Hand-over note: visit to the students' engineering club, technical college

The club wants a fan-driven pontoon boat with two gathering arms, radio-controlled, to clear floating litter from the campus pond. Wading is forbidden, and weed fouls anything that turns under water. They need one boat, so the yearly volume is 1. The club will run and repair it with hand tools.

**What it has to do**
- Gather floating litter 60 to 120 mm across and up to 200 g apiece, hold it and bring it to the bank. Pushing a piece takes about 0.3 N. It need not leave the water, but an arm's tip must lift 10 g of leaves or film.
- Sweep a path at least 800 mm wide.
- Float in 50 mm of water at the bank.
- Go ahead and astern, and steer to both sides.
- Work for 30 minutes on one battery.

**Limits**
- 2 kg at most, ready to run.
- Locker: 1,050 mm long, 360 mm wide and 400 mm high, with the arms pointing ahead.
- Fan guarded against fingers to ISO 13857 (users are over 14).
- The fan stops when the radio signal is lost. One switch on board cuts everything.
- Calm fresh water, rain and spray, and bumps against the bank.

**What it must fit**
- The club's battery packs: 7.4 V, 3,000 mAh, 106 x 34 x 22 mm, with an EC3 plug and a balance lead on one end. They are charged out of the boat.
- The club's 2.4 GHz transmitter, seven channels.

**Our side:** a general prototype shop with milling, turning, sheet and tube work, welding, board routing, several kinds of 3D printing, vacuum forming, small mouldings and painting. Outside suppliers cover castings, circuit boards, bearings, fasteners, and motors and radio gear from the model trade.

## Design

**What the pond asks of the boat**

Three numbers set the scale. Litter 120 mm across must pass between the pontoons, the locker is 360 mm wide, and the path is to be 800 mm. So the hull is narrow and the arms make the width. I give the channel 144 mm and each pontoon 86 mm, a beam of 316 mm.

My nominal mass is 1.6 kg. Adding up the pieces comes nearer 1.8 kg, so I size the hull for that. With a 34 mm bilge radius, one pontoon's section below a 25 mm draught is about 1,660 mm². Then 1.8 litres / (2 x 1,660 mm²) is 542 mm of full section, so 602 mm overall leaves enough for a raked bow. At 44 mm deep it keeps 19 mm of freeboard.

I consider hollow shells, but one crack against the bank sinks them. Solid closed-cell foam can't fill. It holds no screws, so plywood pads 9 mm thick are bonded in under every deck screw and arm.

**A pen ahead of the deck**

With 19 mm between water and deck, a bottle can't go underneath. I therefore put the deck aft and leave the channel open ahead of it. Two prongs under the deck's front edge stop the litter. They reach about 4 mm into the water, with gaps of 40 mm between them and up to 51 mm to the pontoons' rounded bilges, both under the smallest litter of 60 mm.

The deck is 3 mm ABS, 270 x 280 mm, and ties the hulls together with six M4 screws.

**One fan or two**

Two fans could steer by differential thrust, but two guards of 132 mm fill 264 mm of a 270 mm deck, with no room beside them for posts or a mast, and need a second motor and controller. One fan with two air rudders in its stream wins.

A 114 mm propeller on a 1,900 rpm/V outrunner should give about 1 N at 3 A; both figures need a test. The motor makes 60 / (2π x 1,900) = 0.005 N m per ampere, so 0.015 N m against 0.04 rated. Its axis is 143 mm above the water. The 0.14 N m that pushes the bow down moves the centre of buoyancy 8 mm, which is harmless.

The rudders stand 52 mm apart. One servo drives the starboard tiller through a wire and a second wire ties the tillers, so both turn 35° each way. Even the whole 1 N at mid-chord, 29 mm from the hinge, asks 0.029 N m of a servo rated at 0.05.

The guard has slots of 5.6 mm, for which ISO 13857 asks 10 mm to the blades. The outermost front ring's face stands 12.9 mm ahead of the propeller's middle and the blade tips reach 0.9 mm forward, which leaves 12 mm; a front half 2 mm shallower would have no slack. The front hub is 34 mm across, so the openings next to it are 22 - 17 = 5 mm wide. With a 27 mm hub they would widen to 6.8 mm, which calls for 20 mm to the blades, and there are only about 16. Rings and ribs are thin across the air and deep along it. The rear half carries the motor and is bolted to a pylon and two side posts; the posts also carry the rudders.

**Arms that sweep and lift**

An arm that only sweeps would drag in the water on every trip and could lift nothing. Each arm gets two axes: sweep from 7° inward to 90° outward, and lift from 10° down to 35° up. At 4° down, the tip of the perforated plate hangs 25 mm in the water and the claw's hook just touches it. Fully closed, the claws stand 5 mm apart and bar the mouth of the pen at the water's surface.

A lowered arm would hit a square bow when it swings out, so the outer bow corner is cut away over 78 mm of length.

Micro servos with 0.45 N m stall torque drive all four axes. I rate them at a quarter of that, 0.11 N m.
- Sweep: 0.3 N x 0.343 m = 0.103 N m, plus about 0.005 for the bearing.
- Lift: an arm of about 65 g with its centre 0.10 m out asks 0.064 N m. The 10 g at 0.33 m adds 0.032, giving 0.096.

This settles the arm's material. In 2 mm aluminium the plate would weigh 35 g instead of 20 g. Its centre lies 0.128 m out, so lift would rise to 0.114 N m, over the rating. A 1 mm sheet would be light enough, but a knock bends it for good sooner than 3 mm ABS, so I take the ABS. At stall the servo puts 1.3 N on the claw. The weakest section, through a hole in the narrow strip, keeps 7.5 mm of plate: 1.3 N x 163 mm / 11.25 mm³ is 19 MPa. The hole's edge raises that about 1.6 times, to 30 MPa, which ABS bears with its yield of about 40.

I could hang the arm straight on the sweep servo's shaft, but arm and load tilt it with 0.11 N m. A stainless 20 x 27 x 4 mm ball bearing takes that instead. The servo's horn floats in a slot of the yoke and passes torque only.

**Making one boat**

For one boat, no mould or die pays. Flat pieces are laser-cut ABS: deck, arms, claws and rudder bars. Pieces with thin curved walls, or that take knocks, are sintered in nylon powder, which needs no supports: guard, posts, arm heads and prongs. Blocky pieces are printed in PETG; the pylon and the capsule's saddles are laid so that their load runs along the layers. The pontoons are routed from board. Pins and links are bent stainless wire, and the mast is sawn aluminium tube.

Motor, servos, bearings, radio, plugs and switch are bought. Screws that run in metal without a locknut have a dry nylon patch, because liquid thread locker cracks ABS.

**Power, leads and water**

The pack feeds a 20 A fuse, then the main switch, then two branches: the fan's reversing controller and a 5 V, 5 A regulator. Four arm servos at 1 A, one at 0.7 A and the receiver make 4.75 A with everything stalled. The regulator sits in a sealed, vented capsule with two cable glands.

The battery lies in a sleeve under the capsule. The sleeve's underside is 11 mm over the deck, so the pack slides out above the port conduit. Its foam-lined lid sheds spray but is not watertight.

The receiver stands on a mast, away from the water. Two 12 mm conduits take the arm leads along the pontoons to plugs on the bows, and each lift lead has a slack loop there.

**Putting it together**

Mast foot and switch stand go on the deck first, because their screws enter from below where the pontoons will lie. Then come pontoons, prongs, battery sleeve, capsule saddles, pylon and posts, the motor in its rear guard, and the rudders. A hole in the top rudder bar lets a driver reach the servo's horn screw. Wiring, capsule and mast follow, then the arms, and last the propeller, front guard, flag and battery. For service, an arm comes off with its horn and pivot screws and one plug.

**Check against the brief**

- Litter 60 to 120 mm: met by a 144 mm channel and gaps of 51 mm at most. How well the pen holds it in a turn, and whether low-floating pieces slip under the claws or the prongs, is to be tested. If they do, both must reach deeper.
- Pushing with 0.3 N: not shown. The push alone takes 0.108 N m against 0.11, with almost nothing in hand. The water's drag on the plate comes on top, so the arms must sweep slowly. That drag has to be worked out and tested; if it doesn't fit, the sweep servos must be stronger.
- Lifting 10 g: met on the estimated arm mass, 0.096 against 0.11 N m.
- Path of 800 mm: met, about 870 mm with the arms 8° down, where the claws lie in the water.
- 50 mm of water: met by calculation, 25 mm draught with the arms raised.
- Ahead, astern and steering: provided for; thrust and turning are to be tested. Astern, the rudders stand only in the slower air that the fan draws in, so they will steer weakly; if that doesn't turn the boat, the blades must grow.
- 30 minutes: to be tested. Fan 3 A and servos about 0.9 A give 3.0 / 3.9 h, or 46 minutes.
- 2 kg: met on estimate, 1.6 kg nominal and 1.8 kg by adding up; to be weighed.
- Locker: met, about 940 x 324 x 350 mm.
- ISO 13857: met by calculation. No slot is wider than 5.6 mm, which calls for 10 mm to the blades; the outer front slots, the nearest, have about 12. They must be measured on the finished guard.
- Signal loss and main switch: the switch is met, as it sits ahead of both branches; the receiver's failsafe must be set to the reversing controller's neutral and is to be tested after setting.
- Battery and transmitter: met for the battery. The bay is 35.6 x 25.5 mm, and six of the seven channels are used. The club must still name its transmitter's protocol, which the receiver has to match.
- Rain, spray and bumps: to be tested. The electronics are sealed or coated and the pontoons are solid, but the battery bay only sheds spray; if the pack gets wet, its lid needs a closed seal round the leads.
- Hand tools: met, with screws, plugs, straps and ties; glued pieces need epoxy or foam tape, and the soldered wiring an iron.
- Weed and wading: nothing turns under water. A boat that stops out on the pond can't be fetched yet; a recovery line is to be agreed with the club.

Another weak spot still open is that the arms have no overload clutch. The servos yield at 1.3 N, but a hard bump at speed still reaches their gears and the 3 mm plates. Before release I must work out that load and, if they don't bear it, put a slipping joint between horn and yoke.

design.py (build123d, millimetres) builds the pieces and their assembly, and ends with product, the parts list, where each made piece names the folder of its shop programs. Its other words: bodies: what moves as one, the first standing still; joins: how the copies of a body hold; joints: a tree, each at 0 in the pose drawn; loops: pins that close a linkage; cables: drawn only; order: each copy with the way it comes from, and how far; show: about six seconds of the product at work; yearly: how many are made in a year; spec: the ratings, loads, sizes and flows of such a product; drives: what moves each axis; tools: tool points with their payload; balances: it walks, flies, swims or balances. Part 1 of 3:

FILE: design.py
"""Fan-driven pontoon boat with two gathering arms. x to port, y aft, z up from the keels."""

import math

from build123d import *


# ---- Fasteners and fits
M3_HOLE, M4_HOLE, M2_HOLE = 3.4, 4.5, 2.2
TAP_HOLE, TAP_PILOT, PETG_PILOT = 2.4, 1.7, 1.9  # for 2.2 tapping screws: clearance, pilots in nylon and PETG
BIG_TAP_HOLE, BIG_TAP_PILOT = 3.2, 2.5  # for 2.9 tapping screws in PETG
SINK_D = 6.8  # ISO 10642 M3 head
M3_WASHER_T = 0.5  # ISO 7089
SHEET = 3  # deck, arms, claws, rudder bars, and the foam of the cap's seal and the battery's pad
FOOT = 4  # flanges that are bolted to the deck
PLAY = 0.2  # a side, between printed pieces
BOND_LINE = 0.15  # a side: epoxy takes up the scatter of a sintered seat
LEAD_IN = 0.4

# ---- Pontoons
HULL_X, HULL_W = 115, 86
STERN_Y, BOW_Y = 300, -302
NOSE_W, SHOULDER_Y = 46, -224  # the outer bow corner is cut away for the arm
GUNWALE_R = 4
HULL_H, BILGE_R = 44, 34
STEM_H, RAKE_L = 7, 100  # the raked underside of the bow
RAKE_R = (RAKE_L**2 + (HULL_H - STEM_H) ** 2) / (2 * (HULL_H - STEM_H))
HULL_PLAN = [(-HULL_W / 2, STERN_Y), (-HULL_W / 2, BOW_Y), (NOSE_W - HULL_W / 2, BOW_Y), (HULL_W / 2, SHOULDER_Y), (HULL_W / 2, STERN_Y)]
PAD_T, PAD_R, PAD_GAP = 9, 7, 0.1  # plywood hard points
DECK_PAD, ARM_PAD = (26, 20), (38, 38)
WOOD_INSERT_D, WOOD_INSERT_HOLE, WOOD_PILOT = 6, 5.9, 1.5

# ---- Deck
DECK_W, DECK_FRONT, DECK_BACK = 270, -26, 254
NOTCH_W, NOTCH_L = 128, 12
DECK_Z = HULL_H + SHEET
DECK_SCREW_X, DECK_SCREW_YS = 114, (-6, 119, 244)
PRONG_W, PRONG_T, PRONG_Y, PRONG_BOLT_X = 48, 4, -4, 12
PRONG_PLATE = (-19, 9)  # from the bolts
PRONG_SIDE = [(0, 0), (-19, 0), (-24, -6), (-31, -22), (-27, -23), (-17, -11), (0, -FOOT)]

# ---- Capsule, saddles and battery
CAPSULE_Y, CAPSULE_Z = 30, DECK_Z + 71
CAPSULE_W, CAPSULE_R, CAPSULE_WALL = 40, 7, 2
CAPSULE_MOUTH, CAPSULE_END = -52, 67
PANEL_X, PANEL_Z, FLUTE_YS, FLUTE_W, RELIEF = (-23, 53), (-13, 7), (-11, 0, 11), 2, 0.5  # a sunk panel in front, and flutes on top
CAP_W, CAP_RIM, CAP_END, CAP_ROUND = 52, -39, -63, 11
COLLAR_W, CAP_SCREW_X, SEAL_SQUEEZE = 48, -45, 1  # the cap presses a foam seal on the collar's end with about 30 N
CAP_SEAT = CAPSULE_MOUTH - SHEET + SEAL_SQUEEZE
GLAND_X, GLAND_UP, GLAND_D, GLAND_BORE = 14, 4, 12, 7  # M12 x 1.5 glands, each for one round cable
GLAND_WASHER_D, GLAND_WASHER_T, GLAND_SEAT = 16, 1.5, 1.25  # a rubber washer, and its thickness when squeezed
VENT_X, VENT_D, PATCH_D, PATCH_T = -12, 3, 10, 0.3
BOARD_L, BOARD_W, BOARD_T, BOARD_DOWN = 58, 34, 1.6, 12
TERMINAL_X, TERMINAL_PITCH, RADIO_SOCKET, RADIO_PITCH = 52, 5.08, (5, 9), 3.96  # on the board
STRAP_W, STRAP_T, STRAP_DROP, BUCKLE = 10, 1, 3, (8, 2, 12)
SADDLE_X, SADDLE_T, SADDLE_W, SADDLE_BOLT_Y = 31, 14, 49, 29.5
SADDLE_H = CAPSULE_Z - CAPSULE_W / 2 - DECK_Z
BATTERY = (106, 34, 22)  # 2S 3000 mAh pack
BAY_W, BAY_H = BATTERY[1] + 1.6, BATTERY[2] + 3.5  # room for its tolerance, and for swelling into a foam pad
BATTERY_PAD = (40, 12)
BATTERY_LEAD_Y, BATTERY_LEAD_Z, BALANCE_Z, BALANCE_PLUG = 2, 5, 15, (4.8, 7.6, 10)  # on the pack's end; the plug is a JST XH
SLEEVE_WALL, SLEEVE_END, SLEEVE_MOUTH = 1.6, -50, 44  # the pack stands 14 out of the mouth, for the fingers
SLEEVE_UP, BELT_Z = 11, 27  # over the deck: the pack slides out above the port conduit
SLEEVE_W, SLEEVE_H = BAY_W + 2 * SLEEVE_WALL, BAY_H + 2 * SLEEVE_WALL
GASKET_T, GASKET_SQUEEZE, LID_WALL, SLIT_W = 10, 2.6, 1.6, 1  # the lid's foam also holds the pack from end to end
BATTERY_END = SLEEVE_END + SLEEVE_WALL + BATTERY[0]
LID_FLOOR = BATTERY_END + GASKET_T - GASKET_SQUEEZE
LID_W, LID_H = (size + 2 * (PLAY + LID_WALL) for size in (SLEEVE_W, SLEEVE_H))

# ---- Port side of the deck
ESC, ESC_AT = (38, 28, 10), (103, 64)
PLUG, POLE_Y, PLUG_AT = (14, 17, 8.5), 4, (108, 102)  # EC3
FEED_AT = (62, 160)  # the capsule's own EC3 pair
FUSE, FUSE_CAP_L, FUSE_LEAD_Y, FUSE_AT = (36, 24, 12), 18, 5, (64, 125)
SWITCH_AT, STAND_W, STAND_H = (114, 144), 22, 44
STAND_BOLTS = [(-14, -15), (0, 17)]
SWITCH_D, SWITCH_L, SWITCH_FLANGE, SWITCH_TAB_Y = 15, 24, 2.5, 3
SWITCH_SCREWS = [(-8.2, 8.2), (8.2, -8.2)]
MAST_AT, MAST_D, MAST_WALL, MAST_L = (116, 214), 16, 1, 102
SOCKET_W, SOCKET_L, CROSS_BOLT = 20, 16, 9
BUNDLE, MAST_TIE_ZS = (4.6, 8.8), (44, 78)  # the leads that are tied to the mast
MAST_BOLTS = [(-18, -3), (2, -18), (12, 14)]
ROD_AT, ROD_D, ROD_WALL, ROD_L = (-30, 6), 5, 1, 218  # from the mast
BOX_X, BOX_W, BOX_H, BOX_WALL, LID_T = (-26, 11), 26, 26, 1.8, 2.4
BOX_Z = DECK_Z + FOOT + MAST_L
LID_SCREW_XS = (-22.5, 7.5)
RECEIVER, RECEIVER_X, CHANNELS, PIN_PITCH = (22, 21.5, 12), -7.5, 8, 2.54
SERVO_PLUG, PLUG_DEPTH, HEADER_PIN, AERIAL_Y = (14, 2.5, 7.8), 5, 0.8, -6

# ---- Fan
FAN_Y, FAN_Z = 222, DECK_Z + 121  # middle of the propeller, where the halves of the cage meet
CAGE_R, CAGE_WALL = 66, 2
FRONT_RIM, FRONT_DEPTH, FRONT_HUB_R, FRONT_RIBS = 12, 21, 17, 16
REAR_RIM, REAR_DEPTH, REAR_HUB_R, REAR_RIBS = 14, 34.5, 17, 8
HUB_T, RINGS, RING_PITCH, RING_W = 3, 6, 7, 1.4  # slots of 5.6, which stand 12 from the blades (ISO 13857 asks 10)
RING_RS = [CAGE_R - CAGE_WALL + RING_W / 2 - k * RING_PITCH for k in range(RINGS, 0, -1)]
FRONT_RIB, FRONT_RING_T, REAR_RIB, REAR_RING_T = (1.8, 4.5), 3.4, (2.6, 5.5), 4.5  # deep along the air stream: any one bears 30 N
LUG_R, LUG_D, LUG_T = 68.5, 7, 4
EAR_T, EAR_BOLT = 4.5, 23
TONGUE_T, TONGUE_BOLTS = 6, (73, 81)  # below the fan's axis
HUB_CAP_D, HUB_CAP_T, HUB_CAP_EDGE, DOME_D, DOME_H = 25, 1.5, 0.5, 12, 3
STUB_D, STUB_L = 8, 2.5
MOTOR_D, MOTOR_L, MOTOR_BASE, MOTOR_CROSS = 28, 26, 6, (19, 16)  # 2826 outrunner
MOTOR_HOLES = [(s * MOTOR_CROSS[0] / 2, 0) for s in (-1, 1)] + [(0, s * MOTOR_CROSS[1] / 2) for s in (-1, 1)]
MOTOR_BACK = REAR_DEPTH - HUB_T
PHASE_Z, PHASE_PITCH = MOTOR_BACK - 1.6, 2.2  # the motor's wires
PROP_D, PROP_PITCH, PROP_HUB, PROP_POSE = 114, 114, 7, -55  # 4.5 x 4.5 inch
PROP_CHORDS = [(4, 7), (15, 11), (26, 14), (37, 14), (47, 11), (PROP_D / 2, 5)]
PYLON_W, PYLON_T, PYLON_BOLT_Y = 17, 12, 13.5
PYLON_WINDOW, PYLON_WINDOW_Z = (26, 6), 21  # through its side, to lighten it
PYLON_Y = FAN_Y + REAR_RIM - TONGUE_T - PYLON_T / 2

# ---- Micro servo: 23 x 12.2 case, holes 28 apart, 4.8 spline; heights from the bottom of its case
SERVO_L, SERVO_W, SERVO_H, SERVO_MID = 23, 12.2, 22.5, 5.5
TAB_L, TAB_Z, TAB_T, TAB_PITCH = 32, 16, 2.5, 28
SEAM_ZS, SEAM = (5, 14.5), 0.3  # between the three parts of its case
TURRET_D, TURRET_Z, SPLINE_D, SPLINE_Z, LEAD_Z = 11.8, 26.7, 4.8, 30, 4
GEAR_D, GEAR_T = 9, 2  # its output gear, drawn without teeth
LEAD_W, PLUG_WAY = 4.2, (8.6, 3.4)  # a groove for its flat lead, and a window that passes its plug
TAB_HOLES = [SERVO_MID + s * TAB_PITCH / 2 for s in (-1, 1)]
HORN_D, HORN_TIP_D, HORN_R, HORN_T, HORN_Z, HORN_TOP, LINK_HOLE = 7, 4.6, 14, 1.8, 27.2, 32, 1.8

# ---- Posts and rudders
POST_T, POST_BOLT_X, POST_BOLT_YS = 4, 8, (188, 228)
POST_SIDE = [(178, 0), (252, 0), (266, 39), (266, 159), (258, 237), (248, 237), (240, 159), (240, 42), (232, 24), (178, 6)]  # y, and height over the deck
POST_BLADE = (240, 266)
GUSSET_W, GUSSET_H = 22, 58
RUDDER_X, RUDDER_Y, RUDDER_TRAVEL = 26, 262, 35
BAR_W, LOW_BAR_Z, TOP_BAR_Z, BAR_LUG_H = 7, DECK_Z + 45, DECK_Z + 152, 7
LOW_BAR_SCREW_X, TOP_BAR_SCREW_X = 51, 61
DRIVER_HOLE, DRIVER_BOSS = 6, 12  # in the top bar, over the horn's screw
RUDDER_Z, RUDDER_H = LOW_BAR_Z + SHEET + 0.3, TOP_BAR_Z - LOW_BAR_Z - SHEET - 1
CHORD, BLADE_T, BLADE_FROM, KNUCKLE_D = 58, 1.6, 22, 6  # behind the cage
RUDDER_SERVO_Z = LOW_BAR_Z - TAB_Z - TAB_T  # it goes in from below, so that its lead needn't pass the window
TILLER_Z, TIE_R = RUDDER_SERVO_Z + HORN_TOP - HORN_T, 21
PIN_D, PIN_L, PIN_LEG, PIN_BEND = 2, 112, 8, 3
LINK_D, LINK_BEND, LINK_TAIL = 1.5, 2.25, 5.5
TIE_BOSS, TIE_END, CLIP_D, CLIP_T = 4, 2, 6, 0.25  # the tie rod's ends stand through the tillers and take a clip
PUSH_RISE, TIE_RISE = (HORN_T + PLAY) / 2 + LINK_BEND, TIE_BOSS / 2 + LINK_BEND  # from the middle of the tillers
STAFF_D, STAFF_Y, STAFF_Z, STAFF_L, STAFF_TIE_ZS = 5, 253, DECK_Z + 60, 243, (DECK_Z + 72, DECK_Z + 142)
STAFF_X = -(CAGE_R + POST_T + STAFF_D / 2)
FLAG_Z, FLAG_T, HEM_L = STAFF_Z + STAFF_L - 4, 0.4, 16
FLAG_EDGES = [[(6, 0), (-8, 0)], [(-8, 0), (-47, -21), (-66, -57)], [(-66, -57), (-44, -93), (-17, -126)], [(-17, -126), (9, -106), (40, -83)], [(40, -83), (28, -46), (6, 0)]]
FLAG_HANG, FLAG_LEAN = 35, 10
FLAG_FOLDS = [(-96, -3), (-82, -11), (-68, -3), (-54, -11), (-40, -3), (-26, -10), (-12, -2), (0, 0), (14, -6), (28, -2)]

# ---- Arm heads: x out along the arm, y aft of it on the port side, z up from the pontoon's top
SWEEP_X, SWEEP_Y = 98, -270
SWEEP_POSE, LIFT_POSE = {1: 52, -1: 52}, {1: 22, -1: 30}  # port, starboard: outward from ahead, up from level
SWEEP_RANGE, LIFT_RANGE = (-7, 90), (-10, 35)  # the transmitter's end points: the closed claws stand 5 apart
BASE_W, BASE_TAIL, BASE_T, BASE_HOLES, DRUM_D, DRUM_H, TAIL_W = 36, 24, 3, 28, 31, 25.5, 17
SWEEP_SERVO_Z, DRUM_WALL, NOTCH_AT, NOTCH = 1, 1.6, -6, (7, 7)  # the servo hangs in the drum, and its lead leaves by a notch
BEARING_BORE, BEARING_D, BEARING_W, BEARING_RING, BEARING_Z = 20, 27, 4, 0.9, 26  # 6704
YOKE_Z, YOKE_RING_TOP, YOKE_TOP, YOKE_HALF = BEARING_Z + BEARING_W + 0.6, 32.6, 35, 19.7
LIFT_OUT, LIFT_UP, CHEEK_R = 18, 45, 7.5
CHEEK_SIDE = [(-8, YOKE_Z), (9, YOKE_Z), (23, 39.5), (LIFT_OUT, LIFT_UP + CHEEK_R), (1, 49.5), (-2, 45), (-8, YOKE_TOP)]
HORN_CHEEK_T, PIVOT_CHEEK_T = 4, 3.3
LIFT_SERVO_Y, CRADLE_SIDE, CRADLE_TAIL_R, CRADLE_FRONT, CRADLE_H, HEEL_X = 11.5, 4.5, 12.5, 25, 8, 12
BUSH_D, BUSH_L, BUSH_BORE, FLANGE_D, FLANGE_T = 6, 4, 3.2, 9, 1

# ---- Arms: x out from the lift axis, heights from that axis
ARM_Y = -17
ARM_ROOT, ARM_KNEE, ARM_WAIST, ARM_TIP = 32, 83, 146, 276
ARM_TOP, ARM_STRIP, ARM_BOTTOM = -9, -45, -70
HOLE_D, HOLE_PITCH = 17.5, 25
HOLE_ROWS = [(62, -57.5, 8), (49.5, -31.5, 3)]  # first hole, height, count
ARM_BOLT_XS, ARM_BOLT_Z, BRACE_END = (39, 62), -16, 80
BLOCK_L, BLOCK_T, BLOCK_H = 26, 9, 29
BLOCK_X = ARM_TIP - BLOCK_L / 2
BLOCK_SCREW_X, BLOCK_SCREW_Z = 7, 8
CLAW_SCREW_Y = SHEET / 2 + BLOCK_T / 2  # claw: x from the block's middle, y from the arm's middle
CLAW_ROOT = [(20, 18), (13, 8), (13, -1.5), (-13, -1.5), (-19, 18), (7, 44)]
CLAW_BACK, CLAW_HOOK, CLAW_HOOK_R, CLAW_THROAT = [(44, 6), (66, -29)], (62, -32), 5, [(59, -24), (43, -4)]
CLAW_TEETH, TOOTH_H = 5, 4

# ---- Conduits and leads
CONDUIT_D, CONDUIT_BORE, CONDUIT_Z = 12, 9.5, HULL_H + 8
CONDUIT_RUNS = {  # x, y and height over the pontoons
    1: [(160, 178, 34), (154, 128, 14), (149, 70, 8), (154, 25, 8), (149, -35, 8), (148, -88, 8), (154, -140, 8), (149, -195, 8), (143, -222, 9)],
    -1: [(78, 204, 69), (60, 198, 61), (40, 187, 46), (18, 167, 26), (-13, 145, 11), (-50, 129, 11), (-95, 115, 18), (-133, 80, 21), (-150, 32, 14), (-148, -20, 8), (-147, -77, 8), (-149, -125, 8), (-146, -168, 8), (-136, -202, 9), (-128, -222, 10)],
}
CONDUIT_WAYS = {side: [(x, y, HULL_H + h) for x, y, h in run] for side, run in CONDUIT_RUNS.items()}
CONDUIT_TIES = {1: (2, 5, 7), -1: (9, 10, 12, 4, 5)}  # at these points of the way; the last two are on the deck
EXTENSION, EXTENSION_BACK = (18, 3.9, 10.3), 8  # the socket of a servo extension lead
SWEEP_PLUG_AT, LIFT_PLUG_AT = (29, 22), (8, 41)  # on the bow: outward and aft from the sweep axis
LEAD_D, WIRE_D, PHASE_D, AERIAL_D = 2, 2.4, 2, 1.1
BATTERY_LEAD_D, FEED_D, RADIO_D, RADIO_CORE_D = 3.5, 6.8, 4.5, 1.6  # 14 AWG; sheathed cables 2 x 1.5 and 2 x 0.5 mm2

BASE = (Align.CENTER, Align.CENTER, Align.MIN)
HUNG = (Align.CENTER, Align.CENTER, Align.MAX)
X, Y, Z = Vector(1, 0, 0), Vector(0, 1, 0), Vector(0, 0, 1)
SIDES = (1, -1)


def at(x, y, z, axis=Z, x_dir=None):
    """A place whose z points along axis."""
    return Location(Plane((x, y, z), x_dir=x_dir or (Y if abs(axis.X) > 0.9 else X), z_dir=axis))


def polygon(points):
    """A face through points, whichever way they run."""
    area = sum(a[0] * b[1] - b[0] * a[1] for a, b in zip(points, [*points[1:], points[0]]))
    return Face(Wire.make_polygon(points if area > 0 else points[::-1]))


def horn_outline(grow=0):
    """A servo horn seen along its shaft, with its arm along x."""
    hub, tip = HORN_D / 2 + grow, HORN_TIP_D / 2 + grow
    with BuildSketch() as outline:
        add(polygon([(0, -hub + 0.2), (HORN_R, -tip), (HORN_R, tip), (0, hub - 0.2)]))
        Circle(hub)
        with Locations((HORN_R, 0)):
            Circle(tip)
    return outline.sketch


# ======== Hull


def bilge_waste(a, b):
    """What the round bilge takes off the side of the plan that runs from a to b."""
    along = (Vector(b) - Vector(a)).normalized()
    with BuildSketch(Plane(a, x_dir=Z.cross(along), z_dir=along)) as corner:
        add(polygon([(-5, -5), (BILGE_R, -5), (BILGE_R, BILGE_R), (-5, BILGE_R)]))
        with Locations((BILGE_R, BILGE_R)):
            Circle(BILGE_R, mode=Mode.SUBTRACT)
    return corner.sketch


def pad_pockets():
    """Middle and size of each hard point, in the port pontoon."""
    return [((DECK_SCREW_X - HULL_X, y), DECK_PAD) for y in DECK_SCREW_YS] + [((SWEEP_X - HULL_X, SWEEP_Y), ARM_PAD)]


def make_port_pontoon():
    with BuildPart() as pontoon:
        extrude(polygon(HULL_PLAN), HULL_H)
        fillet(pontoon.edges().group_by(Axis.Z)[-1], GUNWALE_R)
        for k in (0, 2, 3):
            extrude(bilge_waste(HULL_PLAN[k], HULL_PLAN[k + 1]), STERN_Y - BOW_Y + 10, both=True, mode=Mode.SUBTRACT)
        with BuildSketch(Plane.YZ):
            add(polygon([(BOW_Y - 5, -5), (BOW_Y + RAKE_L, -5), (BOW_Y + RAKE_L, HULL_H), (BOW_Y - 5, HULL_H)]))
            with Locations((BOW_Y + RAKE_L, RAKE_R)):
                Circle(RAKE_R, mode=Mode.SUBTRACT)
        extrude(amount=HULL_W, both=True, mode=Mode.SUBTRACT)
        with BuildSketch(Plane.XY.offset(HULL_H)):
            for middle, (w, l) in pad_pockets():
                with Locations(middle):
                    RectangleRounded(w + 2 * PAD_GAP, l + 2 * PAD_GAP, PAD_R + PAD_GAP)
        extrude(amount=-PAD_T, mode=Mode.SUBTRACT)
    return pontoon.part


def make_starboard_pontoon():
    return mirror(make_port_pontoon(), Plane.YZ)


def make_deck_pad():
    with BuildPart() as pad:
        with BuildSketch():
            RectangleRounded(*DECK_PAD, PAD_R)
            Circle(WOOD_INSERT_HOLE / 2, mode=Mode.SUBTRACT)
        extrude(amount=PAD_T)
    return pad.part


def base_holes():
    return [(i * BASE_HOLES / 2, j * BASE_HOLES / 2) for i in (-1, 1) for j in (-1, 1)]


def make_arm_pad():
    with BuildPart() as pad:
        with BuildSketch():
            RectangleRounded(*ARM_PAD, PAD_R)
            with Locations(base_holes()):
                Circle(WOOD_PILOT / 2, mode=Mode.SUBTRACT)
        extrude(amount=PAD_T)
    return pad.part


DECK_SCREWS = [(s * DECK_SCREW_X, y) for s in SIDES for y in DECK_SCREW_YS]
SADDLE_BOLTS = [(s * SADDLE_X, CAPSULE_Y + t * SADDLE_BOLT_Y) for s in SIDES for t in (-1, 1)]
PYLON_BOLTS = [(0, PYLON_Y + t * PYLON_BOLT_Y) for t in (-1, 1)]
POST_BOLTS = [(s * (CAGE_R - POST_BOLT_X), y) for s in SIDES for y in POST_BOLT_YS]
FOOT_BOLTS = SADDLE_BOLTS + PYLON_BOLTS + POST_BOLTS
PRONG_BOLTS = [(s * PRONG_BOLT_X, PRONG_Y) for s in SIDES]
SUNK_BOLTS = [(x + u, y + v) for (x, y), holes in ((SWITCH_AT, STAND_BOLTS), (MAST_AT, MAST_BOLTS)) for u, v in holes]  # over the pontoon


def make_deck():
    with BuildPart() as deck:
        with BuildSketch() as plan:
            with Locations((0, DECK_FRONT)):
                Rectangle(DECK_W, DECK_BACK - DECK_FRONT, align=(Align.CENTER, Align.MIN))
                Rectangle(NOTCH_W, 2 * NOTCH_L, mode=Mode.SUBTRACT)
            fillet(plan.vertices(), 2)
        extrude(amount=SHEET)
        with Locations(DECK_SCREWS):
            Hole(M4_HOLE / 2)
        with Locations(FOOT_BOLTS + PRONG_BOLTS):
            Hole(M3_HOLE / 2)
        with Locations([at(x, y, 0, -Z) for x, y in SUNK_BOLTS]):
            CounterSinkHole(M3_HOLE / 2, SINK_D / 2, counter_sink_angle=90)
    return deck.part


def make_prong_bracket():
    with BuildPart() as bracket:
        with Locations((0, sum(PRONG_PLATE) / 2, 0)):
            Box(PRONG_W, PRONG_PLATE[1] - PRONG_PLATE[0], FOOT, align=HUNG)
        for x in (-PRONG_W / 2, PRONG_W / 2 - PRONG_T):
            with BuildSketch(Plane.YZ.offset(x)) as side:
                add(polygon(PRONG_SIDE))
                fillet(side.vertices().sort_by(Axis.Y)[:2], 1.5)
            extrude(amount=PRONG_T)
        with Locations([(s * PRONG_BOLT_X, 0) for s in SIDES]):
            Hole(M3_HOLE / 2)
    return bracket.part


# ======== Capsule and battery


def capsule_section(width):
    """A rounded square that is parallel to the capsule's skin."""
    with BuildSketch() as section:
        RectangleRounded(width, width, CAPSULE_R + (width - CAPSULE_W) / 2)
    return section.sketch


def across(x, width):
    return Plane.YZ.offset(x) * capsule_section(width)


GLAND_PLACES = [at(CAPSULE_END, 0, GLAND_UP, X), at(GLAND_X, CAPSULE_W / 2, GLAND_UP, Y)]
VENT_PLACE = at(VENT_X, CAPSULE_W / 2, GLAND_UP, Y)


def cap_screw_places(width):
    """On two opposite corners of a section, so that the cap is held square"""
    corner = CAPSULE_W / 2 - CAPSULE_R
    return [at(CAP_SCREW_X, s * corner, s * corner, (Y + Z).normalized() * s) * Pos(0, 0, width / 2 - corner) for s in SIDES]


def make_capsule():
    inside = CAPSULE_W - 2 * CAPSULE_WALL
    with BuildPart() as capsule:
        extrude(across(CAPSULE_MOUTH, CAPSULE_W), CAPSULE_END - CAPSULE_MOUTH)
        fillet(capsule.edges().group_by(Axis.X)[-1], 3)
        extrude(across(CAPSULE_MOUTH, COLLAR_W), CAP_RIM - CAPSULE_MOUTH)
        chamfer(capsule.edges().group_by(Axis.X)[0], LEAD_IN)
        extrude(across(CAPSULE_MOUTH, inside), CAPSULE_END - CAPSULE_WALL - CAPSULE_MOUTH, mode=Mode.SUBTRACT)
        with BuildSketch(Plane.XZ.offset(CAPSULE_W / 2)):
            with Locations((sum(PANEL_X) / 2, sum(PANEL_Z) / 2)):
                RectangleRounded(PANEL_X[1] - PANEL_X[0], PANEL_Z[1] - PANEL_Z[0], 1.5)
        extrude(amount=-RELIEF, mode=Mode.SUBTRACT)
        with BuildSketch(Plane.XY.offset(CAPSULE_W / 2)):
            with Locations([(sum(PANEL_X) / 2, y) for y in FLUTE_YS]):
                SlotOverall(PANEL_X[1] - PANEL_X[0], FLUTE_W)
        extrude(amount=-RELIEF, mode=Mode.SUBTRACT)
        # rails with a groove for the board; the 6 under it are clear for its pins
        with Locations([(CAPSULE_MOUTH, s * (inside / 2 - 0.75), BOARD_T / 2 - BOARD_DOWN) for s in SIDES]):
            Box(BOARD_L + 3, 3.5, BOARD_T + 3, align=(Align.MIN, Align.CENTER, Align.CENTER))
        with Locations((CAPSULE_MOUTH, 0, -BOARD_DOWN)):
            Box(BOARD_L + PLAY, BOARD_W + 2 * PLAY, BOARD_T + 2 * PLAY, align=(Align.MIN, Align.CENTER, Align.MIN), mode=Mode.SUBTRACT)
        with Locations(cap_screw_places(COLLAR_W)):
            Hole(TAP_PILOT / 2, (COLLAR_W - inside) / 2 - 1)
        with Locations(GLAND_PLACES):
            Hole(GLAND_D / 2 + PLAY, CAPSULE_WALL + 0.5)
        with Locations(VENT_PLACE):
            Hole(VENT_D / 2, CAPSULE_WALL + 0.5)
    return capsule.part


def make_capsule_cap():
    with BuildPart() as cap:
        extrude(across(CAP_END, CAP_W), CAP_RIM - CAP_END)
        fillet(cap.edges().group_by(Axis.X)[0], CAP_ROUND)
        fillet(cap.edges().group_by(Axis.X)[-1], 0.8)
        with BuildPart(mode=Mode.SUBTRACT) as room:
            extrude(across(CAP_END + 2, CAPSULE_W), CAP_SEAT - CAP_END - 2)
            fillet(room.edges().group_by(Axis.X)[0], 4)
            extrude(across(CAP_SEAT, COLLAR_W + 2 * PLAY), CAP_RIM - CAP_SEAT)
        chamfer(cap.faces().sort_by(Axis.X)[-1].inner_wires()[0].edges(), LEAD_IN)
        with Locations((CAPSULE_MOUTH - 2 * PLAY, 0, -BOARD_DOWN)):  # a rib keeps the board in its grooves
            Box(CAPSULE_MOUTH - CAP_END - 2, 3, 10, align=(Align.MAX, Align.CENTER, Align.CENTER))
        with Locations(cap_screw_places(CAP_W)):
            Hole(TAP_HOLE / 2, (CAP_W - COLLAR_W) / 2)
    return cap.part


def make_cap_seal():
    with BuildPart() as seal:
        with BuildSketch():
            add(capsule_section(COLLAR_W))
            add(capsule_section(CAPSULE_W), mode=Mode.SUBTRACT)
        extrude(amount=SHEET)
    return seal.part


def make_power_board():
    with BuildPart() as board:
        Box(BOARD_L, BOARD_W, BOARD_T, align=(Align.MIN, Align.CENTER, Align.MIN))
    return board.part


def make_saddle():
    """It straddles the battery sleeve and carries the capsule; built flat, as it is printed."""
    toe, top, arch = SADDLE_BOLT_Y + 4.5, SADDLE_H + 2.5, SLEEVE_UP + SLEEVE_H
    half = [(toe, 0), (toe, FOOT), (SADDLE_W / 2, FOOT), (SADDLE_W / 2, arch + 1), (CAPSULE_W / 2, SADDLE_H - STRAP_DROP - 2), (CAPSULE_W / 2, top)]
    with BuildPart() as saddle:
        with BuildSketch():
            add(polygon(half + [(-x, y) for x, y in half[::-1]]))
            RectangleRounded(SLEEVE_W + 2 * PLAY, 2 * arch, 1.5, mode=Mode.SUBTRACT)
            with Locations((0, SADDLE_H + CAPSULE_W / 2)):
                add(capsule_section(CAPSULE_W), mode=Mode.SUBTRACT)
        extrude(amount=SADDLE_T / 2, both=True)
        with Locations((0, SADDLE_H - STRAP_DROP, 0)):  # the strap's tunnel
            Box(SADDLE_W, 2, STRAP_W + 0.6, align=(Align.CENTER, Align.MAX, Align.CENTER), mode=Mode.SUBTRACT)
        with Locations([at(s * SADDLE_BOLT_Y, 0, 0, Y) for s in SIDES]):
            Cylinder(M3_HOLE / 2, FOOT, align=BASE, mode=Mode.SUBTRACT)
    return saddle.part


def make_battery_sleeve():
    """z from its underside; it stands on four feet, which the saddles hold on the deck."""
    with BuildPart() as sleeve:
        with BuildSketch(Plane.YZ.offset(SLEEVE_END)):
            RectangleRounded(SLEEVE_W, SLEEVE_H, 2, align=(Align.CENTER, Align.MIN))
        extrude(amount=SLEEVE_MOUTH - SLEEVE_END)
        chamfer(sleeve.edges().group_by(Axis.X)[-1], LEAD_IN)
        with Locations((SLEEVE_END + SLEEVE_WALL, 0, SLEEVE_WALL)):
            Box(BATTERY[0], BAY_W, BAY_H, align=(Align.MIN, Align.CENTER, Align.MIN), mode=Mode.SUBTRACT)
        chamfer(sleeve.faces().sort_by(Axis.X)[-1].inner_wires()[0].edges(), LEAD_IN)
        for s in SIDES:  # the feet slope, to print without support
            with BuildSketch(Plane.XZ.offset(s * (SLEEVE_W / 2 - 3.5))):
                for x in (-SADDLE_X, SADDLE_X):
                    add(polygon([(x + SADDLE_T / 2 - 1, 0), (x - SLEEVE_UP - 1, 0), (x - 1, -SLEEVE_UP), (x + SADDLE_T / 2 - 1, -SLEEVE_UP)]))
            extrude(amount=1.2, both=True)
        with BuildSketch(Plane.XZ):  # two ridges locate it between the saddles
            with Locations([(s * (SADDLE_X - SADDLE_T / 2 - 1.5), SLEEVE_H) for s in SIDES]):
                RegularPolygon(1.5, 4)
        extrude(amount=SLEEVE_W / 2 - 4, both=True)
    return sleeve.part


def make_battery_pad():
    with BuildPart() as pad:
        with BuildSketch():
            RectangleRounded(*BATTERY_PAD, 3)
        extrude(amount=SHEET)
    return pad.part


def make_battery_lid():
    """x across, y up from the pack's underside, z out from its floor. A cup over the pack's end, which the strap draws against the saddle."""
    depth, middle = LID_FLOOR - SADDLE_X - SADDLE_T / 2, SLEEVE_H / 2 - SLEEVE_WALL
    with BuildPart() as lid:
        with BuildSketch(Plane.XY.offset(-depth)):
            with Locations((0, middle)):
                RectangleRounded(LID_W, LID_H, 2 + PLAY + LID_WALL)
        extrude(amount=depth + LID_T)
        with BuildSketch():
            with Locations((0, middle)):
                RectangleRounded(LID_W - 2 * LID_WALL, LID_H - 2 * LID_WALL, 2 + PLAY)
        extrude(amount=-depth, mode=Mode.SUBTRACT)
        with BuildSketch():  # open below: it drops over the leads of any pack, and drains and vents the bay
            with Locations((0, BATTERY_LEAD_Z + BATTERY_LEAD_D / 2 + 1)):
                RectangleRounded(2 * BATTERY_LEAD_Y + BATTERY_LEAD_D + 2, LID_H, 2, align=(Align.CENTER, Align.MAX))
        extrude(amount=depth, both=True, mode=Mode.SUBTRACT)
    return lid.part


def make_lid_gasket():
    """Slit from below for the leads, with a window for the balance plug"""
    with BuildPart() as gasket:
        with BuildSketch():
            with Locations((0, SLEEVE_H / 2 - SLEEVE_WALL)):
                RectangleRounded(SLEEVE_W, SLEEVE_H, 2)
            with Locations((0, BATTERY_LEAD_Z)):
                SlotCenterToCenter(2 * BATTERY_LEAD_Y, BATTERY_LEAD_D, mode=Mode.SUBTRACT)
                Rectangle(SLIT_W, SLEEVE_H, align=(Align.CENTER, Align.MAX), mode=Mode.SUBTRACT)
            with Locations((0, BALANCE_Z)):
                RectangleRounded(3 * BALANCE_PLUG[1], BALANCE_PLUG[2] + 1, 2, mode=Mode.SUBTRACT)
        extrude(amount=GASKET_T)
    return gasket.part


def make_switch_stand():
    with BuildPart() as stand:
        with BuildSketch():
            add(polygon([(0, 0), *STAND_BOLTS]))
            offset(amount=6.5)
        extrude(amount=FOOT)
        with BuildSketch():
            RectangleRounded(STAND_W, STAND_W, 3)
        extrude(amount=STAND_H)
        Hole(SWITCH_D / 2 + PLAY)
        with Locations(STAND_BOLTS):
            Hole(M3_HOLE / 2)
        with Locations([(x, y, STAND_H) for x, y in SWITCH_SCREWS]):
            Hole(PETG_PILOT / 2, 8.5)
        with BuildSketch(Plane.YZ):  # the way through for the wires
            add(polygon([(-5.5, 2), (5.5, 2), (5.5, 13), (0, 18.5), (-5.5, 13)]))
        extrude(amount=STAND_W, both=True, mode=Mode.SUBTRACT)
    return stand.part


# ======== Mast


def make_mast_foot():
    with BuildPart() as foot:
        with BuildSketch():
            add(polygon([ROD_AT, *MAST_BOLTS]))
            offset(amount=5.5)
        extrude(amount=FOOT)
        with BuildSketch():
            RectangleRounded(SOCKET_W, SOCKET_W, 5)
            with Locations(ROD_AT):
                Circle(ROD_D / 2 + 2)
        extrude(amount=FOOT + SOCKET_L)
        for middle, d in (((0, 0), MAST_D + 2 * PLAY), (ROD_AT, ROD_D + PLAY)):
            with Locations((*middle, FOOT + SOCKET_L)):
                CounterSinkHole(d / 2, d / 2 + LEAD_IN, SOCKET_L, 90)
        with Locations(MAST_BOLTS):
            Hole(M3_HOLE / 2)
        with Locations(at(0, 0, FOOT + CROSS_BOLT, X)):
            Cylinder(M3_HOLE / 2, SOCKET_W, mode=Mode.SUBTRACT)
    return foot.part


def make_mast():
    with BuildPart() as mast:
        Cylinder(MAST_D / 2, MAST_L, align=BASE)
        Hole(MAST_D / 2 - MAST_WALL)
        with Locations([at(0, 0, z, X) for z in (CROSS_BOLT, MAST_L - CROSS_BOLT)]):
            Hole(M3_HOLE / 2)
    return mast.part


def box_plan(shrink=0):
    with BuildSketch() as plan:
        with Locations((sum(BOX_X) / 2, 0)):
            RectangleRounded(BOX_X[1] - BOX_X[0] - 2 * shrink, BOX_W - 2 * shrink, 4 - shrink)
    return plan.sketch


def make_receiver_box():
    with BuildPart() as box:
        extrude(box_plan(), BOX_H)
        extrude(Pos(0, 0, BOX_WALL) * box_plan(BOX_WALL), BOX_H, mode=Mode.SUBTRACT)
        with BuildSketch():
            RectangleRounded(SOCKET_W, SOCKET_W, 5)
        extrude(amount=-SOCKET_L)
        with Locations(at(0, 0, -SOCKET_L, -Z)):
            CounterSinkHole(MAST_D / 2 + PLAY, MAST_D / 2 + PLAY + LEAD_IN, SOCKET_L, 90)
        with Locations(at(0, 0, -CROSS_BOLT, X)):
            Cylinder(M3_HOLE / 2, SOCKET_W, mode=Mode.SUBTRACT)
        with Locations([(x, 0, BOX_H) for x in LID_SCREW_XS]):
            Cylinder(3, 10, align=HUNG)
            Hole(TAP_PILOT / 2, 8.5)
        with Locations(at(BOX_X[1], 0, BOX_WALL + RECEIVER[2] / 2, X)):  # the plugs' window
            Box(CHANNELS * PIN_PITCH + 1, SERVO_PLUG[2] + 1.2, 7, mode=Mode.SUBTRACT)
        with Locations(at(BOX_X[0], AERIAL_Y, BOX_WALL + RECEIVER[2] / 2, X)):
            Cylinder(1.5, 5, mode=Mode.SUBTRACT)
    return box.part


def make_receiver_lid():
    with BuildPart() as lid:
        extrude(box_plan(-0.6), LID_T)
        chamfer(lid.edges().group_by(Axis.Z)[-1], 0.8)
        with Locations([(x, 0) for x in LID_SCREW_XS]):
            Hole(TAP_HOLE / 2)
    return lid.part


def make_aerial_rod():
    with BuildPart() as rod:
        Cylinder(ROD_D / 2, ROD_L, align=BASE)
        Hole(ROD_D / 2 - ROD_WALL)
    return rod.part


# ======== Fan: z aft along its axis, y down


def grille(way, rim, depth, hub_r, ribs, rib_w, rib_t, ring_t, first):
    """Half of the cage: a rim, rings and ribs on a cone, and a hub."""
    edge = CAGE_R - CAGE_WALL / 2

    def skin(r):
        return rim + (depth - rim) * (edge - r) / (edge - hub_r)

    def strip(r0, r1, t):
        return polygon([(r0, way * skin(r0)), (r1, way * skin(r1)), (r1, way * (skin(r1) - t)), (r0, way * (skin(r0) - t))])

    with BuildPart() as half:
        with BuildSketch(Plane.XZ):
            add(polygon([(CAGE_R - CAGE_WALL, 0), (CAGE_R, 0), (CAGE_R, way * (rim + 0.5)), (CAGE_R - CAGE_WALL, way * (rim + 0.5))]))
            add(polygon([(0, way * (depth - HUB_T)), (hub_r, way * (depth - HUB_T)), (hub_r, way * depth), (0, way * depth)]))
            for r in RING_RS:
                add(polygon([(r + u * RING_W / 2, way * (skin(r) - v)) for u, v in ((-1, 0.5), (1, 0.5), (1, 0.5 + ring_t), (-1, 0.5 + ring_t))]))
        revolve(axis=Axis.Z)
        with BuildSketch(Plane.XZ) as side:
            add(strip(hub_r - 1.5, edge, rib_t))
            add(polygon([(0, way * depth), (CAGE_R, way * depth), (CAGE_R, way * 2 * depth), (0, way * 2 * depth)]), mode=Mode.SUBTRACT)
        rib = extrude(amount=rib_w / 2, both=True, mode=Mode.PRIVATE)
        with PolarLocations(0, ribs, first):
            add(rib)
    return half.part


LUGS = [(LUG_R * math.cos(math.radians(a)), LUG_R * math.sin(math.radians(a))) for a in range(45, 360, 90)]


def make_front_cage():
    with BuildPart() as cage:
        add(grille(-1, FRONT_RIM, FRONT_DEPTH, FRONT_HUB_R, FRONT_RIBS, *FRONT_RIB, FRONT_RING_T, 0))
        with Locations(LUGS):
            Cylinder(LUG_D / 2, LUG_T, align=HUNG)
            Hole(TAP_HOLE / 2)
        Hole(STUB_D / 2 + 0.1)
    return cage.part


def make_rear_cage():
    rim_in = CAGE_R - CAGE_WALL
    with BuildPart() as cage:
        add(grille(1, REAR_RIM, REAR_DEPTH, REAR_HUB_R, REAR_RIBS, *REAR_RIB, REAR_RING_T, 180 / REAR_RIBS))
        with BuildSketch(Plane.XZ):  # a lip centres the front half
            add(polygon([(rim_in - 1.3, -1.5), (rim_in - PLAY, -1.5), (rim_in - PLAY, 0), (rim_in + 1, 0), (rim_in + 1, 2), (rim_in - 1.3, 2)]))
        revolve(axis=Axis.Z)
        with Locations(LUGS):
            Cylinder(LUG_D / 2, 2 * LUG_T, align=BASE)
            Hole(TAP_PILOT / 2)
        with Locations([(s * (CAGE_R - EAR_T / 2), 0, REAR_RIM - 3) for s in SIDES]):
            Box(EAR_T, 10, EAR_BOLT + 8 - REAR_RIM, align=BASE)
        with Locations([at(s * CAGE_R, 0, EAR_BOLT, X) for s in SIDES]):
            Cylinder(M3_HOLE / 2, 2 * EAR_T, mode=Mode.SUBTRACT)
        with Locations((0, rim_in + 0.5, REAR_RIM)):
            Box(PYLON_W, TONGUE_BOLTS[-1] + 4.5 - rim_in, TONGUE_T, align=(Align.CENTER, Align.MIN, Align.MAX))
        with Locations([(0, y) for y in TONGUE_BOLTS] + MOTOR_HOLES):
            Hole(M3_HOLE / 2)
        Hole(4)
        with Locations((0, RING_RS[0], 0)):  # the motor's wires fill this gap in the first ring
            Box(3 * PHASE_PITCH + 0.6, RING_PITCH, REAR_DEPTH, align=BASE, mode=Mode.SUBTRACT)
    return cage.part


def make_hub_cap():
    with BuildPart() as cap:
        with BuildSketch(Plane.XZ):
            with BuildLine():
                Polyline((0, HUB_CAP_T + DOME_H), (0, -STUB_L), (STUB_D / 2, -STUB_L), (STUB_D / 2, 0), (HUB_CAP_D / 2, 0), (HUB_CAP_D / 2, HUB_CAP_T - HUB_CAP_EDGE), (HUB_CAP_D / 2 - HUB_CAP_EDGE, HUB_CAP_T), (DOME_D / 2, HUB_CAP_T))
                TangentArc((0, HUB_CAP_T + DOME_H), (DOME_D / 2, HUB_CAP_T), tangent=(1, 0))
            make_face()
        revolve(axis=Axis.Z)
    return cap.part


def make_pylon():
    height = FAN_Z - CAGE_R - DECK_Z - 0.5
    with BuildPart() as pylon:
        with BuildSketch(Plane.YZ) as side:
            Rectangle(2 * PYLON_BOLT_Y + 11, FOOT, align=(Align.CENTER, Align.MIN))
            Rectangle(PYLON_T, height, align=(Align.CENTER, Align.MIN))
            fillet([v for v in side.vertices() if abs(v.Y - FOOT) < 0.1 and abs(v.X) < PYLON_T], 3)
            with Locations((0, PYLON_WINDOW_Z)):
                SlotOverall(*PYLON_WINDOW, 90, mode=Mode.SUBTRACT)
        extrude(amount=PYLON_W / 2, both=True)
        with Locations([(0, t * PYLON_BOLT_Y) for t in (-1, 1)]):
            Hole(M3_HOLE / 2)
        with Locations([at(0, 0, FAN_Z - DECK_Z - down, Y) for down in TONGUE_BOLTS]):
            Hole(M3_HOLE / 2)
    return pylon.part


# ======== Posts and rudders


def make_port_post():
    """x from its inner face, y from the rudders' hinge line, z from the deck."""
    front, back = POST_SIDE[0][0] - RUDDER_Y, POST_SIDE[1][0] - RUDDER_Y
    with BuildPart() as post:
        with BuildSketch(Plane.YZ) as side:
            add(polygon([(y - RUDDER_Y, z) for y, z in POST_SIDE]))
            fillet(side.vertices().sort_by(Axis.Y)[-2:], 4)
        extrude(amount=POST_T)
        with Locations((0, front, 0)):
            Box(POST_BOLT_X + 6, back - front, FOOT, align=(Align.MAX, Align.MIN, Align.MIN))
        with BuildSketch(Plane.XZ.offset(-back)):
            add(polygon([(0, 0), (-GUSSET_W, 0), (-GUSSET_W, FOOT), (0, GUSSET_H)]))
        extrude(amount=3)
        for bar_z, screw_x in ((LOW_BAR_Z, LOW_BAR_SCREW_X), (TOP_BAR_Z, TOP_BAR_SCREW_X)):
            with Locations((0, 0, bar_z - DECK_Z)):
                Box(CAGE_R - screw_x + 4, BAR_W, BAR_LUG_H, align=(Align.MAX, Align.CENTER, Align.MAX))
            with Locations((screw_x - CAGE_R, 0, bar_z - DECK_Z)):
                Cylinder(TAP_PILOT / 2, BAR_LUG_H, align=HUNG, mode=Mode.SUBTRACT)
        with Locations([(-POST_BOLT_X, y - RUDDER_Y, 0) for y in POST_BOLT_YS]):
            Cylinder(M3_HOLE / 2, FOOT, align=BASE, mode=Mode.SUBTRACT)
        with Locations(at(0, FAN_Y + EAR_BOLT - RUDDER_Y, FAN_Z - DECK_Z, X)):
            Hole(M3_HOLE / 2)
    return post.part


def make_starboard_post():
    return mirror(make_port_post(), Plane.YZ)


def bar_holes(screw_x):
    """Middle and diameter of the holes for the posts' screws and the hinge pins."""
    return [((s * x, 0), d) for s in SIDES for x, d in ((screw_x, TAP_HOLE), (RUDDER_X, PIN_D + 0.1))]


def make_top_bar():
    with BuildPart() as bar:
        with BuildSketch():
            RectangleRounded(2 * (CAGE_R - PLAY), BAR_W, 1)
            Circle(DRIVER_BOSS / 2)
            for middle, d in bar_holes(TOP_BAR_SCREW_X) + [((0, 0), DRIVER_HOLE)]:
                with Locations(middle):
                    Circle(d / 2, mode=Mode.SUBTRACT)
        extrude(amount=SHEET)
    return bar.part


def make_low_bar():
    with BuildPart() as bar:
        with BuildSketch() as plan:
            Rectangle(2 * (CAGE_R - PLAY), BAR_W)
            with Locations((SERVO_MID, 0)):  # it carries the rudder servo
                Rectangle(TAB_L + 4, SERVO_W + 7)
            fillet(plan.vertices(), 1.5)
            with Locations((SERVO_MID, 0)):
                Rectangle(SERVO_L + 2 * PLAY, SERVO_W + 2 * PLAY, mode=Mode.SUBTRACT)
            for middle, d in bar_holes(LOW_BAR_SCREW_X) + [((x, 0), M2_HOLE) for x in TAB_HOLES]:
                with Locations(middle):
                    Circle(d / 2, mode=Mode.SUBTRACT)
        extrude(amount=SHEET)
    return bar.part


def make_rudder():
    tiller = TILLER_Z - RUDDER_Z
    with BuildPart() as rudder:
        with BuildSketch(Plane.YZ) as blade:
            add(polygon([(PIN_D / 2 + 0.8, BLADE_FROM), (CHORD, BLADE_FROM), (CHORD, RUDDER_H - 8), (PIN_D / 2 + 0.8, RUDDER_H - 1)]))
            fillet(blade.vertices().group_by(Axis.X)[-1], 6)
        extrude(amount=BLADE_T / 2, both=True)
        Cylinder(KNUCKLE_D / 2, BLADE_FROM + 12, align=BASE)
        with Locations((0, 0, RUDDER_H)):
            Cylinder(KNUCKLE_D / 2, 14, align=HUNG)
        with BuildSketch(Plane.XY.offset(tiller)):
            SlotCenterPoint((0, TIE_R / 2), (0, TIE_R), KNUCKLE_D - 0.4)
        extrude(amount=HORN_T)
        with Locations((0, TIE_R, tiller + HORN_T / 2)):
            Cylinder(KNUCKLE_D / 2 - 0.6, TIE_BOSS)
        with Locations([(0, r, tiller + HORN_T / 2) for r in (HORN_R, TIE_R)]):
            Cylinder(LINK_HOLE / 2, TIE_BOSS, mode=Mode.SUBTRACT)
        Hole(PIN_D / 2 + 0.25)
    return rudder.part


def bent_wire(points, radius, d):
    with BuildPart() as wire:
        with BuildLine() as path:
            FilletPolyline(*points, radius=radius)
        with BuildSketch(Plane(points[0], z_dir=Vector(points[1]) - Vector(points[0]))):
            Circle(d / 2)
        sweep(path=path.wire())
    return wire.part


def make_hinge_pin():
    return bent_wire([(0, 0, -PIN_L), (0, 0, PIN_BEND), (PIN_LEG, 0, PIN_BEND)], PIN_BEND, PIN_D)


def make_push_rod():
    """A Z-bend at each end, for the horn and the starboard tiller."""
    half = [(-LINK_TAIL, 0, -PUSH_RISE), (0, 0, -PUSH_RISE), (0, 0, PUSH_RISE)]
    return bent_wire(half + [(RUDDER_X - x, y, z) for x, y, z in half[::-1]], LINK_BEND, LINK_D)


def make_tie_rod():
    """Its two straight legs drop into the tillers."""
    half = [(0, 0, -TIE_BOSS / 2 - TIE_END), (0, 0, TIE_RISE)]
    return bent_wire(half + [(2 * RUDDER_X, y, z) for _, y, z in half[::-1]], LINK_BEND, LINK_D)


def make_flag_staff():
    with BuildPart() as staff:
        Cylinder(STAFF_D / 2, STAFF_L, align=BASE)
    return staff.part


# ======== Arms


def tower_plan(shrink=0):
    """The drum round the sweep servo, with the tail along x that covers the rest of it."""
    with BuildSketch() as plan:
        Circle(DRUM_D / 2 - shrink)
        with Locations((BASE_TAIL / 2, 0)):
            RectangleRounded(BASE_TAIL - 2 * shrink, TAIL_W - 2 * shrink, 4 - shrink)
    return plan.sketch


def turret_plan():
    with BuildSketch() as plan:
        Circle(TURRET_D / 2)
        with Locations((TURRET_D / 2 + 0.5, 0)):
            Circle(2.7)
    return plan.sketch


def make_arm_base():
    """The sweep servo goes in from below; the spigot that centres its turret also carries the yoke's bearing."""
    roof = SWEEP_SERVO_Z + TAB_Z + TAB_T
    with BuildPart() as base:
        with BuildSketch():
            RectangleRounded(BASE_W, BASE_W, 4)
        extrude(amount=BASE_T)
        extrude(tower_plan(), DRUM_H)
        Cylinder(BEARING_BORE / 2 + BEARING_RING, BEARING_Z, align=BASE)  # the inner ring's shoulder
        Cylinder(BEARING_BORE / 2 - BOND_LINE, BEARING_Z + BEARING_W, align=BASE)
        chamfer(base.edges().group_by(Axis.Z)[-1], LEAD_IN)
        extrude(tower_plan(DRUM_WALL), roof, mode=Mode.SUBTRACT)
        with Locations((SERVO_MID, 0, SWEEP_SERVO_Z)):
            Box(SERVO_L + 2 * PLAY, SERVO_W + 2 * PLAY, SERVO_H + 2 * PLAY, align=BASE, mode=Mode.SUBTRACT)
        chamfer(base.faces().filter_by(Axis.Z).filter_by_position(Axis.Z, roof - 0.1, roof + 0.1)[0].inner_wires()[0].edges(), 0.3)
        Hole(TURRET_D / 2 + PLAY / 2)
        with Locations((0, 0, roof)):  # room for the turret's small gear
            Box(BEARING_BORE / 2, 6, TURRET_Z - TAB_Z - TAB_T + 2 * PLAY, align=(Align.MIN, Align.CENTER, Align.MIN), mode=Mode.SUBTRACT)
        with Locations([at(x, 0, roof, -Z) for x in TAB_HOLES]):
            Hole(TAP_PILOT / 2, DRUM_H - roof + PLAY)
        with Locations((NOTCH_AT, 0, 0)):  # on both sides, so that one piece serves both bows
            Box(NOTCH[0], BASE_W, NOTCH[1], align=BASE, mode=Mode.SUBTRACT)
        with Locations(base_holes()):
            Hole(TAP_HOLE / 2)
    return base.part

def make_port_yoke():
    """Its ball bearing takes the arm's weight and tilt; the servo gives it torque only."""
    ring_z = BEARING_Z + PLAY
    with BuildPart() as yoke:
        with Locations((0, 0, ring_z)):
            Cylinder(DRUM_D / 2, YOKE_RING_TOP - ring_z, align=BASE)
        with Locations(at(0, 0, ring_z, -Z)):  # the outer ring's seat and shoulder
            CounterSinkHole(BEARING_D / 2 + BOND_LINE, BEARING_D / 2 + BOND_LINE + LEAD_IN, BEARING_W - PLAY, 90)
            Hole(BEARING_D / 2 - BEARING_RING, YOKE_Z - ring_z)
        with BuildSketch(Plane.XY.offset(YOKE_Z)):
            with Locations((CHEEK_SIDE[0][0], 0)):
                Rectangle(14.5, 2 * YOKE_HALF, align=(Align.MIN, Align.CENTER))
            SlotCenterPoint((-HORN_R / 2, 0), (-HORN_R, 0), 10.5)
        extrude(amount=YOKE_TOP - YOKE_Z)
        for y, t in ((-YOKE_HALF + HORN_CHEEK_T, HORN_CHEEK_T), (YOKE_HALF, PIVOT_CHEEK_T)):
            with BuildSketch(Plane.XZ.offset(-y)):
                add(polygon(CHEEK_SIDE))
                with Locations((LIFT_OUT, LIFT_UP)):
                    Circle(CHEEK_R)
            extrude(amount=t)
        # the sweep horn drops into a slot, where it floats 0.6 in height and is free at its hub
        extrude(at(0, 0, YOKE_Z, Z, -X) * horn_outline(0.1), YOKE_TOP - YOKE_Z, mode=Mode.SUBTRACT)
        Cylinder(HORN_D / 2 + 0.5, YOKE_TOP, align=BASE, mode=Mode.SUBTRACT)
        # the lift horn is let into the forward cheek; the spline slides in through a slot
        with Locations(at(LIFT_OUT, -YOKE_HALF, LIFT_UP, Y)):
            Cylinder(HORN_D / 2 + 0.1, HORN_CHEEK_T, align=BASE, mode=Mode.SUBTRACT)
            Box(2 * CHEEK_R, SPLINE_D + 2 * PLAY, HORN_CHEEK_T, align=(Align.MIN, Align.CENTER, Align.MIN), mode=Mode.SUBTRACT)
        extrude(at(LIFT_OUT, LIFT_SERVO_Y - HORN_TOP + HORN_T, LIFT_UP, -Y, -X) * horn_outline(0.1), HORN_T, mode=Mode.SUBTRACT)
        with Locations(at(LIFT_OUT - HORN_R, HORN_CHEEK_T - YOKE_HALF, LIFT_UP, Y)):  # a boss takes the point of the horn's screw
            Cylinder(2.3, 1.6, align=BASE)
            Cylinder(0.65, 2 * HORN_CHEEK_T, mode=Mode.SUBTRACT)
        with Locations(at(LIFT_OUT, YOKE_HALF, LIFT_UP, Y)):
            CounterSinkHole(BUSH_D / 2 + 0.15, BUSH_D / 2 + 0.15 + LEAD_IN, PIVOT_CHEEK_T, 90)
    return yoke.part


def make_starboard_yoke():
    return mirror(make_port_yoke(), Plane.XZ)


def make_port_cradle():
    """It holds the lift servo by its tabs and carries the arm on a braced tongue."""
    back, face, low = LIFT_SERVO_Y + CRADLE_SIDE, ARM_Y + SHEET / 2, ARM_BOLT_Z - 5.5
    with BuildPart() as cradle:
        with BuildSketch(Plane.XZ.offset(-back)):
            Circle(CRADLE_TAIL_R)
            Rectangle(CRADLE_FRONT + 1, 2 * CRADLE_TAIL_R, align=(Align.MIN, Align.CENTER))
            Rectangle(4 * CRADLE_FRONT, CRADLE_H, mode=Mode.INTERSECT)
        extrude(amount=CRADLE_SIDE + TAB_Z)
        with BuildSketch(Plane.XZ.offset(-back)):
            Circle(CRADLE_H / 2 + 1.5)
            add(polygon([(8, 0), (HEEL_X, low), (CRADLE_FRONT, low), (CRADLE_FRONT, 0)]))
        extrude(amount=CRADLE_SIDE)
        with Locations(at(SERVO_MID, LIFT_SERVO_Y + 0.3, 0, -Y)):
            Box(SERVO_L + 2 * PLAY, SERVO_W + 2 * PLAY, TAB_Z + 0.3, align=BASE, mode=Mode.SUBTRACT)
        with Locations((CRADLE_FRONT, face, low)):
            Box(3, back - face, -CRADLE_H / 2 - low + 1, align=Align.MIN)
        with Locations((HEEL_X, face, low)):
            Box(ARM_BOLT_XS[-1] + 6 - HEEL_X, 3, ARM_TOP - low, align=Align.MIN)
        with BuildSketch(Plane.XY.offset(ARM_TOP)):
            add(polygon([(CRADLE_FRONT, face), (BRACE_END, face), (BRACE_END, face + 2), (CRADLE_FRONT + 3, back), (CRADLE_FRONT, back)]))
        extrude(amount=-2.4)
        with Locations([at(x, face, ARM_BOLT_Z, Y) for x in ARM_BOLT_XS]):
            Cylinder(M3_HOLE / 2, 3, align=BASE, mode=Mode.SUBTRACT)
        with Locations([at(x, LIFT_SERVO_Y - TAB_Z, 0, -Y) for x in TAB_HOLES]):
            Hole(TAP_PILOT / 2, 8.5)
        with Locations(at(0, back, 0, Y)):  # for the pivot's insert
            Hole(2, CRADLE_SIDE)
        with Locations((0, LIFT_SERVO_Y - LEAD_Z, 0)):  # the lead's way down and out
            Box(CRADLE_TAIL_R + 1, *PLUG_WAY, align=(Align.MAX, Align.CENTER, Align.CENTER), mode=Mode.SUBTRACT)
            Box(SERVO_L / 2 - SERVO_MID + 2, LEAD_W, CRADLE_H, align=(Align.MAX, Align.CENTER, Align.MIN), mode=Mode.SUBTRACT)
    return cradle.part


def make_starboard_cradle():
    return mirror(make_port_cradle(), Plane.XZ)


def make_pivot_bush():
    with BuildPart() as bush:
        Cylinder(BUSH_D / 2, BUSH_L, align=BASE)
        chamfer(bush.edges().sort_by(Axis.Z)[0], LEAD_IN)
        with Locations((0, 0, BUSH_L)):
            Cylinder(FLANGE_D / 2, FLANGE_T, align=BASE)
        Hole(BUSH_BORE / 2)
    return bush.part


def make_arm():
    with BuildPart() as arm:
        with BuildSketch() as side:
            add(polygon([(ARM_ROOT, ARM_BOTTOM), (ARM_TIP, ARM_BOTTOM), (ARM_TIP, ARM_STRIP), (ARM_WAIST, ARM_STRIP), (ARM_KNEE, ARM_TOP), (ARM_ROOT, ARM_TOP)]))
            fillet(side.vertices(), 1.5)
            with Locations([(x + k * HOLE_PITCH, z) for x, z, count in HOLE_ROWS for k in range(count)]):
                Circle(HOLE_D / 2, mode=Mode.SUBTRACT)
            with Locations([(x, ARM_BOLT_Z) for x in ARM_BOLT_XS]):
                Circle(M3_HOLE / 2, mode=Mode.SUBTRACT)
            with Locations([(BLOCK_X + s * BLOCK_SCREW_X, ARM_BOTTOM + BLOCK_SCREW_Z) for s in SIDES]):
                Circle(BIG_TAP_HOLE / 2, mode=Mode.SUBTRACT)
        extrude(amount=SHEET)
    return arm.part


def make_claw_block():
    """z from its closed back to the open side that lies on the arm, y up."""
    with BuildPart() as block:
        Box(BLOCK_L, BLOCK_H, BLOCK_T, align=(Align.CENTER, Align.MIN, Align.MIN))
        fillet(block.edges().filter_by(Axis.Z).group_by(Axis.Y)[0], 1.5)
        with BuildSketch(Plane.XY.offset(1.2)):  # hollow between the screws
            with Locations((0, BLOCK_H / 2)):
                Rectangle(BLOCK_L - 2.8, BLOCK_H - 2.8)
            with Locations([(s * BLOCK_SCREW_X, BLOCK_SCREW_Z) for s in SIDES]):
                Circle(3.1, mode=Mode.SUBTRACT)
            with Locations([(s * (BLOCK_SCREW_X + 2), BLOCK_H) for s in SIDES]):
                Rectangle(10.2, 18, mode=Mode.SUBTRACT)
        extrude(amount=BLOCK_T, mode=Mode.SUBTRACT)
        with Locations([(s * BLOCK_SCREW_X, BLOCK_SCREW_Z, BLOCK_T) for s in SIDES]):
            Hole(BIG_TAP_PILOT / 2, 7.5)
        with Locations([at(s * BLOCK_SCREW_X, BLOCK_H, BLOCK_T / 2, Y) for s in SIDES]):
            Hole(BIG_TAP_PILOT / 2, 7.5)
    return block.part


def make_claw():
    throat = Edge.make_three_point_arc(*CLAW_THROAT, CLAW_ROOT[0])
    teeth = []
    for k in range(CLAW_TEETH):
        start, tip, end = ((k + f) / (CLAW_TEETH + 0.6) for f in (0.15, 0.6, 0.95))
        teeth += [throat @ start, throat @ tip + Z.cross(throat % tip) * TOOTH_H, throat @ end]
    with BuildPart() as claw:
        with BuildSketch():
            with BuildLine():
                Polyline(CLAW_BACK[-1], CLAW_HOOK, CLAW_THROAT[0], *teeth, *CLAW_ROOT)
                ThreePointArc(CLAW_ROOT[-1], *CLAW_BACK)
            make_face()
            with Locations(CLAW_HOOK):
                Circle(CLAW_HOOK_R)
            with Locations([(s * BLOCK_SCREW_X, CLAW_SCREW_Y) for s in SIDES]):
                Circle(BIG_TAP_HOLE / 2, mode=Mode.SUBTRACT)
        extrude(amount=SHEET, dir=Z)
    return claw.part
